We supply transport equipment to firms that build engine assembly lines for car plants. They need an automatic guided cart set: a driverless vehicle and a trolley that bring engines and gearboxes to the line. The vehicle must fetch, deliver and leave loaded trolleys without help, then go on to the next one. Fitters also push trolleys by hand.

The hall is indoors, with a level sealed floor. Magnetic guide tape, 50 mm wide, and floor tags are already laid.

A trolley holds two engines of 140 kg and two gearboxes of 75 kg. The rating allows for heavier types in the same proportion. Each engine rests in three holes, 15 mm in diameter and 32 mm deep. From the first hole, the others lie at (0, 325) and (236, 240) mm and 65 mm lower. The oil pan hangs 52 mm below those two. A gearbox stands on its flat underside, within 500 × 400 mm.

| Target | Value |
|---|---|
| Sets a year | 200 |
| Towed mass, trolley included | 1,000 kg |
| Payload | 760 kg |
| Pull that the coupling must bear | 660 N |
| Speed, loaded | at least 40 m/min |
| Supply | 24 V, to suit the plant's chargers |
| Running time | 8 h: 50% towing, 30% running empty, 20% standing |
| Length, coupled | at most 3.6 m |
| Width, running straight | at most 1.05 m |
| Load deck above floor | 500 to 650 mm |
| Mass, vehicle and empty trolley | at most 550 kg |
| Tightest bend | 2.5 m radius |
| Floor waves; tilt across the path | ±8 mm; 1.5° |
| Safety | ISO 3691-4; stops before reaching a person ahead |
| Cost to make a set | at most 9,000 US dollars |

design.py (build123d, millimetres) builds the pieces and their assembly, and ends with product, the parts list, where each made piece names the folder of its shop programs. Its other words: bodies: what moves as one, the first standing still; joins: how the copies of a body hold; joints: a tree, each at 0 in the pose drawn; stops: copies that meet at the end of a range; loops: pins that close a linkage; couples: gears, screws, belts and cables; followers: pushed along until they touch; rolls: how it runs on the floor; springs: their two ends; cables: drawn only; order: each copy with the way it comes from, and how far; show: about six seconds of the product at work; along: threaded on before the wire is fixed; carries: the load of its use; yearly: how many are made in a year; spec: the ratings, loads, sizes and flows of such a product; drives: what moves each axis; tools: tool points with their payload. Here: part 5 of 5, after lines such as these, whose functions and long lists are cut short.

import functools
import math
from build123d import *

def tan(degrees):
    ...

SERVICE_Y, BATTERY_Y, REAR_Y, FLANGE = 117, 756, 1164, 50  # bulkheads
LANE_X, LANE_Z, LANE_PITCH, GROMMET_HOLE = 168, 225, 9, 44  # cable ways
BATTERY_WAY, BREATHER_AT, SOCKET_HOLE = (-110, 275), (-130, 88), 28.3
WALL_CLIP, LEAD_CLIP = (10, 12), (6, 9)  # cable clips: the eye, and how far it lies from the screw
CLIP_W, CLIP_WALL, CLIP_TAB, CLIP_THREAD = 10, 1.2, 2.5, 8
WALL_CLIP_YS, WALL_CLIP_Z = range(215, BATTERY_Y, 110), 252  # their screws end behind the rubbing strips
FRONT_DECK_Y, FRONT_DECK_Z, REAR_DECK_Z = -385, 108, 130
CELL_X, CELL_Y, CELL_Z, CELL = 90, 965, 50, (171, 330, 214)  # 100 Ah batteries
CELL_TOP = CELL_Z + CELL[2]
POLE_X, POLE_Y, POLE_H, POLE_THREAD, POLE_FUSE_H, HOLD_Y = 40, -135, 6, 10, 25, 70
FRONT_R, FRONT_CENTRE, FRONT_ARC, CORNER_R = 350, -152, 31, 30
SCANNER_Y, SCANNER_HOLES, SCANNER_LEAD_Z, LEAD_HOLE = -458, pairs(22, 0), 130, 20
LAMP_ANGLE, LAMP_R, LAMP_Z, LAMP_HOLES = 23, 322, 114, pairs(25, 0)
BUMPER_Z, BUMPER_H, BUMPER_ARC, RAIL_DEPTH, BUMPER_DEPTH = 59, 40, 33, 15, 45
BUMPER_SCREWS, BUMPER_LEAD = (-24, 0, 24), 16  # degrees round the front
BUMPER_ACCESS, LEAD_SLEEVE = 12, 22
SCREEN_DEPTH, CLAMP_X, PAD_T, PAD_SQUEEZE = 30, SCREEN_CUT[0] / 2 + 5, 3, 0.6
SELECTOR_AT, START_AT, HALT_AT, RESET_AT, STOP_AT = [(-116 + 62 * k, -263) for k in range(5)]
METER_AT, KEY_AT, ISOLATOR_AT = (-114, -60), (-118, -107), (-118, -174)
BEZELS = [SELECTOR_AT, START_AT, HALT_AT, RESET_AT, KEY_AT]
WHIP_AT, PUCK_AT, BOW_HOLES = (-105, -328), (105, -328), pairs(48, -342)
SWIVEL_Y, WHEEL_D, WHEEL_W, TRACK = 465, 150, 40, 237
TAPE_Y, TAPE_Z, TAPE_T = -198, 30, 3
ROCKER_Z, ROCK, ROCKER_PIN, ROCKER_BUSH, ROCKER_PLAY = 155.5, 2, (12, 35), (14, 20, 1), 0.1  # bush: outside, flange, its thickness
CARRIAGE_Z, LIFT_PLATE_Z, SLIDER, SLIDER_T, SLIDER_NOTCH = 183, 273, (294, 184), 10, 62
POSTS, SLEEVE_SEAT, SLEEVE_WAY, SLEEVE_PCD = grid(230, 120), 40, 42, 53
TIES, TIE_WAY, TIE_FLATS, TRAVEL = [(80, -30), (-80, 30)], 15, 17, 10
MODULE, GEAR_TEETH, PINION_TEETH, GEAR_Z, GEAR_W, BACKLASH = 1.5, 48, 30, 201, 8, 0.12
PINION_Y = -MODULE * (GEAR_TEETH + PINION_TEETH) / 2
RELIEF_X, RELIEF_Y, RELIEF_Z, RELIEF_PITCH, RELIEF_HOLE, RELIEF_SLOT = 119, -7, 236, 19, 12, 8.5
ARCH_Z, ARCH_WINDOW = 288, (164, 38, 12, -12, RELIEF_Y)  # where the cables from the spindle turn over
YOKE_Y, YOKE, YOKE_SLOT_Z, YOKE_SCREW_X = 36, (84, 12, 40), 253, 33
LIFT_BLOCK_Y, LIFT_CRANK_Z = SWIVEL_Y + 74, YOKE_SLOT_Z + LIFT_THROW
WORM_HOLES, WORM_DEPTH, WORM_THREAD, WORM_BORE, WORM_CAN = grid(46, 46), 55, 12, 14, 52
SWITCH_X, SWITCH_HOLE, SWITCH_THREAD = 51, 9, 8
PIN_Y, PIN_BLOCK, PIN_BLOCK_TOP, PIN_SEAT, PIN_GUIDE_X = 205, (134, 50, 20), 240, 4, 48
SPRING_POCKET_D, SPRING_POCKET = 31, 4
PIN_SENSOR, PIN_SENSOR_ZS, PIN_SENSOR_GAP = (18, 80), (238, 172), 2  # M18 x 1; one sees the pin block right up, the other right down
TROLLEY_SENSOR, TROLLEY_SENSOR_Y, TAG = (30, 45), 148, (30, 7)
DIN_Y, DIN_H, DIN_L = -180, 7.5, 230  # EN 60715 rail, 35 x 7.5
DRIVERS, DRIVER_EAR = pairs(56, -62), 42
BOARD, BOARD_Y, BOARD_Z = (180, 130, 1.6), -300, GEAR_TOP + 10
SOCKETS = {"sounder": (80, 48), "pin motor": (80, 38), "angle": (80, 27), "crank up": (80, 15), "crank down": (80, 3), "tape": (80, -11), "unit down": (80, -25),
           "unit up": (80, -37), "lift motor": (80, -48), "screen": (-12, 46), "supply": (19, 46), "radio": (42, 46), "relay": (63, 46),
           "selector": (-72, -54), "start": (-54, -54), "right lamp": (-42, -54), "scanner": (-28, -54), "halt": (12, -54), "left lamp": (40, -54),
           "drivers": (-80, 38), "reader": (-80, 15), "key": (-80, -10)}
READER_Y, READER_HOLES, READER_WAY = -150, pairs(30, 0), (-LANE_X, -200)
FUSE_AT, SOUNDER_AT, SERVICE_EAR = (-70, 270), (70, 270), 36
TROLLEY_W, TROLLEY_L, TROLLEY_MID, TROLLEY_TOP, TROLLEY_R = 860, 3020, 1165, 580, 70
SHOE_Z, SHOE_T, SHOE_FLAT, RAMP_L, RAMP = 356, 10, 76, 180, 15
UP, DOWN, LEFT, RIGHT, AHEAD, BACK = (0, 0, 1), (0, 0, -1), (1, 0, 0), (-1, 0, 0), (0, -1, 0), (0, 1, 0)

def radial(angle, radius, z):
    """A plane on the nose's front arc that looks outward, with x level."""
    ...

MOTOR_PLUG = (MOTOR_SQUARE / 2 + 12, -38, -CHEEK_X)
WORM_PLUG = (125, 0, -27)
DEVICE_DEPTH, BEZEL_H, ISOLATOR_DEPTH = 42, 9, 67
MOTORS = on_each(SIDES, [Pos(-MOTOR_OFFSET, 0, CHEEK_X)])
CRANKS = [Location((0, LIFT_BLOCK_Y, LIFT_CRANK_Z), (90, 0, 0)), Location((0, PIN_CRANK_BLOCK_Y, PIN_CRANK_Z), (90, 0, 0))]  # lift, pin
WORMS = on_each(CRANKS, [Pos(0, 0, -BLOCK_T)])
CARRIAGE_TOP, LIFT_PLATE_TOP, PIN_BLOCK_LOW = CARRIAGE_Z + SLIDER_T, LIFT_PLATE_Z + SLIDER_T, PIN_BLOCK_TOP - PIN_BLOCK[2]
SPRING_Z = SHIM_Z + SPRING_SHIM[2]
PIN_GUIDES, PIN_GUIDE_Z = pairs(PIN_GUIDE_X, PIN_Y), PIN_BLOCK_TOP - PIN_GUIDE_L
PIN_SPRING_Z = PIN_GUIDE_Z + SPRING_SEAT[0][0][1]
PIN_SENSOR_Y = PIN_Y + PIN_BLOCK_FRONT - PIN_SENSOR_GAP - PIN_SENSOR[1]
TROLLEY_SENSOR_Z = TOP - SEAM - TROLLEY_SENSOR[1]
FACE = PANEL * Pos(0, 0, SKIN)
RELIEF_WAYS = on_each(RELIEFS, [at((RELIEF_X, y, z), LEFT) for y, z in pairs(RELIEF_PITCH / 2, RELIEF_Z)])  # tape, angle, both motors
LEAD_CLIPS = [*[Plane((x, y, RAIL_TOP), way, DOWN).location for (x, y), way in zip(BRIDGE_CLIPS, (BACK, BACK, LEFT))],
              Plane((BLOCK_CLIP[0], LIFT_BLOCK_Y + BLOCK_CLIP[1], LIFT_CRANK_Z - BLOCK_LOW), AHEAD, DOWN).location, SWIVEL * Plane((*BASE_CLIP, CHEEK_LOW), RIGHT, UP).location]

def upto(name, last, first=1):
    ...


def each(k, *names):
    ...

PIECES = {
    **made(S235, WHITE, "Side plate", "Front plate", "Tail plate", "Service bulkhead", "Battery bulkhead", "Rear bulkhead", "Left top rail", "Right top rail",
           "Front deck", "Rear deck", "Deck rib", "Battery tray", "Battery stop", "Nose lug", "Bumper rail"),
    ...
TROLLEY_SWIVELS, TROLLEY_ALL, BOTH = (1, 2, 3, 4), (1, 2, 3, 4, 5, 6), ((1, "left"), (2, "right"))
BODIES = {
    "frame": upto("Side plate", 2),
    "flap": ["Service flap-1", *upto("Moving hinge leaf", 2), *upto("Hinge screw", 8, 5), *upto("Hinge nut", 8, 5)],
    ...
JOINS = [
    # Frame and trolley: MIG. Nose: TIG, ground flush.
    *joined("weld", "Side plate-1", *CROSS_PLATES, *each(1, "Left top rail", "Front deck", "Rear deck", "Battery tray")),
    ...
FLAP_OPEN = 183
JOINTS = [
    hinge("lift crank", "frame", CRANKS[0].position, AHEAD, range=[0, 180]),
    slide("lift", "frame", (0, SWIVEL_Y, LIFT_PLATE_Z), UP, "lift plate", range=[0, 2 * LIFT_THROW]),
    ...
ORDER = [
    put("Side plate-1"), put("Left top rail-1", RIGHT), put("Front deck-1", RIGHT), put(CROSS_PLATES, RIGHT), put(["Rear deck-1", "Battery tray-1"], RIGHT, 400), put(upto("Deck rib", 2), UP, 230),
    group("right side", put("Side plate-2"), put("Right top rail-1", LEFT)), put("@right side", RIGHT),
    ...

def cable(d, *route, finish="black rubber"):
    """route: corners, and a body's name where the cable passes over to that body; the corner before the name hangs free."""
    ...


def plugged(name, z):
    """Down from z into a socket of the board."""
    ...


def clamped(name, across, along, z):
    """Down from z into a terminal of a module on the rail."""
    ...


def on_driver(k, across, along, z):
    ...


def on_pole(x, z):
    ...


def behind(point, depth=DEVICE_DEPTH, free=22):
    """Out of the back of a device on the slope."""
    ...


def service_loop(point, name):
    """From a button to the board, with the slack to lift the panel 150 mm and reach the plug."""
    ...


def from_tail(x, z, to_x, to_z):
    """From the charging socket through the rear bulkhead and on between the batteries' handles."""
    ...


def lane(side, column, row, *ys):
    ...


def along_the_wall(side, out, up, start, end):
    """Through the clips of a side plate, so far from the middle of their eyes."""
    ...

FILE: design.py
def eye_of(k):
    eye, reach = LEAD_CLIP
    return (LEAD_CLIPS[k] * Pos(reach, 0, CLIP_WALL + eye / 2)).position


def bight(way, x, column, row):
    """Out of a relief bracket, forward at x, and in a hanging loop from the sprung carriage to the frame."""
    start, end = BIGHT_YS
    return ((x, RELIEF_WAYS[way].position.Y, RELIEF_Z), (x, start, RELIEF_Z), (x, (start + end) / 2, BIGHT_Z), "frame", *lane(math.copysign(1, x), column, row, end))


def to_board(name, column, row, *ys):
    """Forward along the signal lane."""
    corners = lane(1, column, row, *ys, BOARD_Y + SOCKETS[name][1])
    return *corners, *plugged(name, corners[-1][2])


def to_relay(across, along, column, row, *ys):
    corners = lane(1, column, row, *ys, DIN_Y + along)
    return *corners, *clamped("relay", across, along, corners[-1][2])


def up_the_spindle(x, y, z, way):
    """From under the axles up the bore, over the arch and down to a relief bracket. The twist spreads over this whole run, and is drawn in the upright"""
    relief = RELIEF_WAYS[way].position
    return ((x, SWIVEL_Y + y, z), (x, SWIVEL_Y + y, (z + ARCH_Z) / 2), "carriage", (x, SWIVEL_Y + RELIEF_Y + y, ARCH_Z),
            *[(out, relief.Y, z) for out, z in zip(TAPE_ARCH if relief.X > 0 else MOTOR_ARCH, (ARCH_Z, RELIEF_Z))])


def motor_cable(k, x, column, across, along):
    plug, (end,) = (MOTORS[k] * Pos(MOTOR_PLUG)).position, lane(-1, column, -0.8, DRIVERS[k][1] + along)
    return cable(8, "drive unit", plug, *up_the_spindle(0, math.copysign(6, plug.Y - SWIVEL_Y), plug.Z, k + 2), *bight(k + 2, x, column, -0.8),
                 end, *on_driver(k, across, along, end[2]), finish="orange rubber")


def crank_lead(name, side, column):
    """From a sensor of the pin's crank up to the bridge, through its clips and down to the signal lane."""
    (x, y, z), across, beside = eye_of(2), eye_of(0).Y, -1.5 * side
    return cable(3, *from_sensor(1, side, 1, 270), (side * SWITCH_X, across + beside, z), (x + beside, across + beside, z), (x + beside, y - 20, z), *to_board(name, column, 1, ENTRY_Y))


def from_sensor(k, side, way, z):
    point = (CRANKS[k] * Pos(side * SWITCH_X, way * 15, 7)).position
    return point, (point.X, point.Y, z)


def up_the_nose(angle, radius, z, top):
    """Inward from the front, then up between the scanner slot and the deck."""
    x, y = (FRONT_CENTRE - RISER_Y) * tan(angle), RISER_Y
    return radial(angle, radius, z).origin, (x, y, z), (x, y, top)


TAPE_ARCH, MOTOR_ARCH, BIGHT_YS, BIGHT_Z = (58, 72), (-67.5, -87.5), (390, 170), 170
BLOCK_EYE, BASE_EYE = eye_of(3), eye_of(4)
ENTRY_Y, WALL_END = SERVICE_Y + 20, WALL_CLIP_YS[0] - 15  # between these the fixed cables cross from the wall to the bulkhead's grommets
RISER_Y, PLUS_X, RED = FRONT_DECK_Y - 7, CELL_X + POLE_X, "red rubber"
(WAY_X, WAY_Z), (FUSE_X, FUSE_Z) = BATTERY_WAY, FUSE_AT
LIFT_PLUG, PIN_PLUG = [(worm * Pos(WORM_PLUG)).position for worm in WORMS]
TIED_Z, POLES_Y, LOOP_Y = LIFT_CRANK_Z - WORM_CAN / 2 - 1.5, CELL_Y + POLE_Y, -238
FUSED_Z, LUG_Z = CELL_TOP + POLE_H + 15, CELL_TOP + POLE_H / 2
# Rails
#   battery 24 V, 50 A: two 12 V 100 Ah blocks in series, pole fuse, main fuse, isolator, fused terminal block, 6 mm2; the charge socket has the second pole fuse
#   traction 24 V, 22 A, 44 A peak: terminal block, two contactors in series, terminal block, both brushless drivers, 2 x 2.5 mm2 each
#   control 24 V, 5 A: converter, board (fuse 5 A); from there screen, radio, scanner, sensors, lamps, sounder, safety relay with both coils and the brake release
#   switched 24 V, 2.4 A: from two of the safety relay's contacts in series to the board's two H-bridges
#   logic 5 V, 0.5 A: the board's regulator; controller, bus drivers, angle sensor
#   A shift is 50 % towing at 14 A, 30 % running empty at 3 A and 20 % standing at 1 A: 8.1 A, or 65 of the 80 Ah that may be drawn
# Drives
#   wheel motors: a driver each (15 A, 30 A peak), which also lifts the brake and reads the Hall sensors; one hybrid cable each, through the spindle,
#     whose pair from the brake lever's switch goes on to the safety relay
#   lift motor, pin motor: a DRV8871 each on the board (1.7 A, limit 2.4 A, one motor at a time), two cores
# Inputs and outputs of the board
#   RS-485 bus A: both drivers (which also report a safety stop), tape sensor, tag reader; bus B: touchscreen, radio; analogue: swivel angle
#   24 V inputs: pin crank up and down, unit up and down, selector, start, halt, key, scanner's warning field; from the relay: coupled, near field, switched rail
#   low-side outputs: both lamps, sounder; high-side output, 19 V at 5 mA: request for the narrow field
# Stop circuit, wired straight to the safety relay, two channels each
#   in: emergency stop, bumper, scanner, the selector's "push" position, the charge socket's pilot, swivel angle (one channel goes on to the board), pin up, pin down,
#     trolley sensor; the reset button, both mirror contacts, both drivers' speed pulses, both brake levers' switches
#   out: both contactors, both drivers' safe torque off, the scanner's choice of field, the switched rail (live only at a standstill); the spring brakes close
#   the emergency stop overrides every mode: it takes the torque off and closes the brakes, at "push" too
#   straight field, swivel within 4 degrees: 1,300 wide and 900 long, for a stop within 0.55 m
#   bend fields, three to each side: the relay holds the speed under 0.3 m/s, for a stop within 0.11 m, and widens the field on the inside, back to the slot's edge,
#     to 1,000 from the middle up to 14 degrees, 1,400 up to 21 (radius 2 m) and 1,900 beyond. The scanner can't see the tail's swing, nor all of the inner flank
#     under 2 m: the route keeps 0.5 m free beside both, and tighter bends are marked as hazard zones (ISO 3691-4)
#   narrow field, 450 wide to pass between the trolley's castors: on the board's request, but only with the pin down, no trolley sensed, straight and under 0.3 m/s
#   coupling: the pin rises behind the ramp, with the scanner past the front castors, and meets the stop at 0.1 m/s. "Coupled" is pin up and trolley sensed;
#     the board leaves a station only with it, and the relay stops the vehicle if either is lost on the way
#   release: the selector springs back from "push". While it is held, after 1 s of standstill and with emergency stop and bumper clear, the relay keeps the torque off
#     and lifts both brakes; they close again over 0.3 m/s. With no power each brake has its lever, and there is no torque until both levers are home
# The cables in the spindle are robot cables for 360 degrees of twist a metre: each has over 250 mm along the axis and over 400 mm free for the swivel's 90 degrees.
# In the drive bay the fixed cables lie in clips on the side plates, the bridge and the lift drive. Every lead of the panel has the slack to lift it 150 mm.
# Cables end in ring lugs at the poles, ferrules at the terminals and keyed plugs at motors, drivers and board; they are drawn bare
CABLES = [
    cable(5, *on_pole(CELL_X - POLE_X, 298)[::-1], *on_pole(POLE_X - CELL_X, 298)),
    cable(5, *[(PLUS_X - 26, y, FUSED_Z) for y in (POLES_Y - 11, 790)], *[(WAY_X + 0.8 * LANE_PITCH, y, WAY_Z) for y in (790, 720)],
          *along_the_wall(-1, -2.5, 0, 680, WALL_END), *lane(-1, -0.8, 0.8, ENTRY_Y, 88), (FUSE_X - 18, 88, 232), (FUSE_X - 18, 88, FUSE_Z - 10), finish=RED),
    cable(5, (FUSE_X + 18, SERVICE_Y - 40, FUSE_Z), (FUSE_X + 18, 40, FUSE_Z), *lane(-1, -0.8, 0.8, 40, -98), *lane(-1, -0.8, -9, -98, -160), *lane(-1, -0.8, 0.8, -160),
          *[(FACE * Pos(*ISOLATOR_AT) * Pos(x, 0, -57)).position for x in (-66, -25)], finish=RED),
    cable(5, *[(FACE * Pos(*ISOLATOR_AT) * Pos(x, 0, -57)).position for x in (25, 150)], (32, DIN_Y - 15, 237), *clamped("terminals", -15, -15, 237), finish=RED),
    cable(5, *[(-PLUS_X, POLES_Y - y, LUG_Z) for y in (9, 25)], *[(WAY_X - 0.8 * LANE_PITCH, y, WAY_Z) for y in (778, 728)],
          *along_the_wall(-1, 2.5, 0, 688, WALL_END), *lane(-1, 0.8, 0.8, ENTRY_Y, -110), *lane(-1, 0.8, -1.4, DIN_Y + 2), *clamped("terminals", 0, 2, 212)),
    cable(4, *from_tail(6, -3, 25, FUSED_Z), *[(PLUS_X - 20, POLES_Y + y, FUSED_Z) for y in (45, 11)], finish=RED),
    cable(4, *from_tail(-6, -3, -25, FUSED_Z), *[(-PLUS_X, POLES_Y + y, LUG_Z) for y in (45, 9)]),
    cable(3, *from_tail(0, 6, -14, FUSED_Z), (-14, POLES_Y + 25, FUSED_Z), *[(WAY_X, y, WAY_Z - LANE_PITCH) for y in (POLES_Y + 25, 724)],
          *along_the_wall(-1, 0, -3.3, 684, WALL_END), *lane(-1, 0, 0, ENTRY_Y, -25), (109, -25, LANE_Z), *clamped("relay", 18, 32, LANE_Z)),
    cable(5, *clamped("terminals", -19, -36, 212)[::-1], *clamped("contactor", -8, -36, 212), finish=RED),
    cable(5, *clamped("contactor", -8, 32, 212)[::-1], *clamped("second contactor", 8, 32, 212), finish=RED),
    cable(5, *clamped("second contactor", -8, -28, 212)[::-1], *clamped("terminals", 2, -28, 212), finish=RED),
    cable(7, *clamped("terminals", 0, 32, 200)[::-1], *on_driver(0, 0, -18, 200)),
    cable(7, *clamped("terminals", -12, 32, 200)[::-1], *on_driver(1, 0, -16, 200)),
    motor_cable(0, -165, -0.8, 24, 17),

    motor_cable(1, -175, 0.8, -29, 0),
    cable(4, *clamped("terminals", 15, 32, 190)[::-1], *clamped("converter", 13, 32, 190)),
    cable(4, *clamped("converter", 0, -32, 192)[::-1], *plugged("supply", 192)),
    cable(4, *clamped("radio", 0, -32, 202)[::-1], *plugged("radio", 202)),
    cable(4, *clamped("relay", -17, -32, 207)[::-1], *plugged("relay", 207)),
    *[cable(4, *clamped("relay", across, 16, z)[::-1], *clamped(name, 0, 16, z)) for name, across, z in (("second contactor", -16, 225), ("contactor", -8, 232))],
    *[cable(4, *clamped("relay", across, 32, z)[::-1], *on_driver(k, 36, -24, z)) for k, across, z in ((0, -8, 205), (1, -17, 210))],
    cable(4, *[(FACE * Pos(*STOP_AT) * Pos(0, y, -32)).position for y in (7, 25)], (150, -100, 240), (100, -100, 240), *clamped("relay", 9, 32, 240)),
    cable(3, *behind(RESET_AT), (68, -295, 216), (68, -255, 254), (60, -125, 254), (93, -125, 254), *clamped("relay", 2, 16, 254)),
    cable(3, *behind((SELECTOR_AT[0] + 5, SELECTOR_AT[1] - 4)), (45, -362, 209), (30, DIN_Y + 7, 219), *clamped("relay", 10, 7, 219)),
    cable(4, *up_the_nose(BUMPER_LEAD, FRONT_R + RAIL_DEPTH - LEAD_SLEEVE, BUMPER_Z, 228), (40, -330, 228), *clamped("relay", -14, -18, 228)),
    cable(4, *[(3, y, SCANNER_LEAD_Z) for y in (SCANNER_Y + 30, FRONT_DECK_Y + 5)], (3, FRONT_DECK_Y + 5, 195), (91, FRONT_DECK_Y + 5, 195), (91, -290, 195), (91, -250, 207), *clamped("relay", 0, -32, 207)),
    cable(4, *on_driver(1, -42, -26, 190)[::-1], (-135, -130, 190), (-135, -205, 175), *plugged("drivers", 160)),
    cable(4, *on_driver(1, 31, 6, 183)[::-1], *on_driver(0, -31, 6, 183)),
    cable(5, "drive unit", *[(BASE_EYE.X, SWIVEL_Y + y, z) for y, z in ((TAPE_Y - 9, TAPE_Z + 50), (TAPE_Y - 9, 123), (-62, 123), (-62, BASE_EYE.Z))],
          *up_the_spindle(BASE_EYE.X, 0, BASE_EYE.Z, 0), *bight(0, LANE_X, 0, -1), *to_board("tape", 0, -1)),
    cable(4, "carriage", *[(x, SWIVEL_Y + PINION_Y, RELIEF_Z) for x in (18, 40)], (62, RELIEF_WAYS[1].position.Y, RELIEF_Z), *bight(1, LANE_X - LANE_PITCH, -1, -1), *to_relay(18, -32, -1, -1)),
    cable(3, *clamped("relay", 10, -32, 200)[::-1], (101, -245, 200), *plugged("angle", 175)),
    cable(5, PIN_PLUG, *lane(1, -1.8, 0, PIN_PLUG.Y, WALL_END), *to_board("pin motor", -1, 0, ENTRY_Y)),
    cable(5, LIFT_PLUG, LIFT_PLUG + (30, 0, 0), *along_the_wall(1, 0, 2.2, LIFT_PLUG.Y, WALL_END), *to_board("lift motor", 1, 0, ENTRY_Y)),
    crank_lead("crank up", 1, 0),
    crank_lead("crank down", -1, 1),
    cable(3, *[(0, y, PIN_SENSOR_ZS[0]) for y in (PIN_SENSOR_Y, 60)], *to_relay(10, 18, -1.8, 0, 60)),
    cable(3, *[(0, y, PIN_SENSOR_ZS[1]) for y in (PIN_SENSOR_Y, 60)], *to_relay(0, 37, 0, -1.8, 60)),
    cable(3, *[(0, TROLLEY_SENSOR_Y, z) for z in (TROLLEY_SENSOR_Z, 268)], *to_relay(18, 0, -1, 1, TROLLEY_SENSOR_Y)),
    cable(3, *from_sensor(0, 1, -1, 226), (86, LIFT_PLUG.Y - 1.5, TIED_Z), *along_the_wall(1, -1.7, -2, LIFT_PLUG.Y - 1.5, WALL_END), *to_board("unit down", 0, 0, ENTRY_Y)),
    cable(3, *from_sensor(0, -1, -1, BLOCK_EYE.Z), *[BLOCK_EYE + (x, 0, 0) for x in (-56, 15)], (80, LIFT_PLUG.Y + 1.5, TIED_Z),
          *along_the_wall(1, 1.7, -2, LIFT_PLUG.Y + 1.5, WALL_END), *to_board("unit up", 1, -1, ENTRY_Y)),
    cable(3, *[(x, SERVICE_Y - 22, SOUNDER_AT[1]) for x in (SOUNDER_AT[0] + 25, LANE_X)], *to_board("sounder", 0, 1.5, SERVICE_Y - 22)),
    cable(4, *behind((SOCKETS["screen"][0], -160), SCREEN_DEPTH), (-12, -172, 254), (-55, -172, 254), (-55, -254, 210), *plugged("screen", 210)),
    *[service_loop(point, name) for point, name in zip(BEZELS, ("selector", "start", "halt"))],
    cable(3, *behind(KEY_AT, DEVICE_DEPTH + 1), (-140, -222, 203), (-140, -365, 175), (-100, -365, 175), *plugged("key", 175)),
    cable(3, *behind(METER_AT), (METER_AT[0], -100, 255), (0, -100, 242), *clamped("terminals", 16, 8, 242)),
    cable(3, *behind(WHIP_AT, 14), (-23, -380, 223), (-23, -300, 244), *clamped("radio", -6, -5, 244)),
    cable(3, *behind(PUCK_AT, 14), (100, -378, 223), (100, -348, 246), (100, -250, 246), *clamped("radio", 6, -5, 246)),
    cable(4, *[(-3, y, SCANNER_LEAD_Z) for y in (SCANNER_Y + 30, FRONT_DECK_Y)], (-3, FRONT_DECK_Y, 185), *plugged("scanner", 185)),
    *[cable(3, *up_the_nose(side * LAMP_ANGLE, LAMP_R, LAMP_Z, 165), *plugged(name, 165)) for side, name in ((1, "left lamp"), (-1, "right lamp"))],
    cable(4, (-40, READER_Y - 25, 82), (-90, READER_Y - 25, 82), (*READER_WAY, 82), (*READER_WAY, 175), *plugged("reader", 175)),
]

product = {
    "name": "Tunnel towing AGV with engine trolley",
    "yearly": 200,
    "pieces": PIECES,
    "bodies": BODIES,
    "joins": JOINS,
    "joints": JOINTS,
    "stops": [
        {"joint": "suspension", "at": TRAVEL, "between": ["Guide sleeve-1", "Lift plate-1"]}, {"joint": "suspension", "at": -TRAVEL, "between": ["Carriage-1", "Tie sleeve-1"]},
        {"joint": "swivel", "at": -90, "between": ["Stop pin-1", "Buffer-1"]}, {"joint": "swivel", "at": 90, "between": ["Stop pin-1", "Buffer-2"]},
        *[{"joint": "rocker", "at": end, "between": ["Top plate-1", "Spindle-1"]} for end in (-ROCK, ROCK)],
        {"joint": "tow pin", "at": 0, "between": ["Pin block-1", "Pillar-1"]},
        {"joint": "flap", "at": 0, "between": ["Service flap-1", "Service bulkhead-1"]}, {"joint": "flap", "at": FLAP_OPEN, "between": ["Service flap-1", "Nose crown-1"]}],
    "loops": [{"type": "slot", "between": ["lift plate", "lift crank"], "at": [0, SWIVEL_Y + YOKE_Y, YOKE_SLOT_Z], "axis": AHEAD, "along": LEFT}],
    "couples": [
        *[{"follows": f"{side} motor", "drive": f"{side} wheel", "between": each(k, "Motor sprocket", "Wheel sprocket"), "belt": f"Chain-{k}"} for k, side in BOTH],
        {"follows": "pinion", "drive": "swivel", "ratio": -GEAR_TEETH / PINION_TEETH, "between": ["Sensor pinion-1", "Swivel gear-1"]}],
    "followers": [{"joint": "tow pin", "between": ["Pin block-1", "Cam roller-2"], "toward": 1}],
    "springs": [
        *[{"copy": f"Load spring-{k}", "from": ["carriage", [x, SWIVEL_Y + y, SPRING_Z]], "to": ["lift plate", [x, SWIVEL_Y + y, LIFT_PLATE_Z]]} for k, (x, y) in enumerate(POSTS, 1)],
        *[{"copy": f"Pin spring-{k}", "from": ["frame", [x, y, PIN_SPRING_Z]], "to": ["tow pin", [x, y, PIN_BLOCK_LOW + SPRING_POCKET]]} for k, (x, y) in enumerate(PIN_GUIDES, 1)]],
    "rolls": {"along": AHEAD, "wheels": [
        *[[f"{side} {wheel}", f"{piece}-{k}"] for k, side in BOTH for wheel, piece in (("wheel", "Drive tyre"), ("front wheel", "Front castor wheel"), ("rear wheel", "Rear castor wheel"))],
        *[[f"trolley wheel {k}", f"Trolley tyre-{k}"] for k in TROLLEY_ALL]]},
    "drives": [
        *[{"joint": f"{side} wheel", "by": each(k, "Drive motor", "Motor shaft"), "rated": 14, "peak": 28, "speed": 600, "brake": True} for k, side in BOTH],
        {"joint": "lift crank", "by": ["Lift motor-1", "Lift motor shaft-1"], "rated": 20, "peak": 28, "speed": 48},
        {"joint": "pin crank", "by": ["Pin motor-1", "Pin motor shaft-1"], "rated": 12, "peak": 17, "speed": 90}],
    "tools": [{"on": "Trolley deck-1", "at": [0, TROLLEY_MID, TROLLEY_TOP], "payload_kg": 760}],  # 1,000 kg towed, less the trolley
    "carries": [{"on": upto("Tall post", 2) + upto("Short post", 4) + upto("Tray floor", 2), "newtons": 7450}],
    "cables": CABLES,
    "order": ORDER,
    "show": [
        {"move": {"roll": 600}, "seconds": 0.8},
        {"move": {"pin crank": 180}, "seconds": 2},
        {"move": {"roll": 1700, "trolley": 1100}, "seconds": 1.5},
        {"move": {"swivel": 90}, "seconds": 0.5},
        {"move": {"pin crank": 0, "lift crank": 180, "suspension": -TRAVEL}, "seconds": 3.8},
        {"move": {"rocker": ROCK}, "seconds": 0.2}],
    "spec": {"grams": 415000,
             "volts": 24, "run_hours": 8,
             "loads": [{"on": "Tow pin-1", "newtons": 660, "way": BACK, "at": [0, PIN_Y, SHOE_Z + SHOE_T / 2]}]},
}
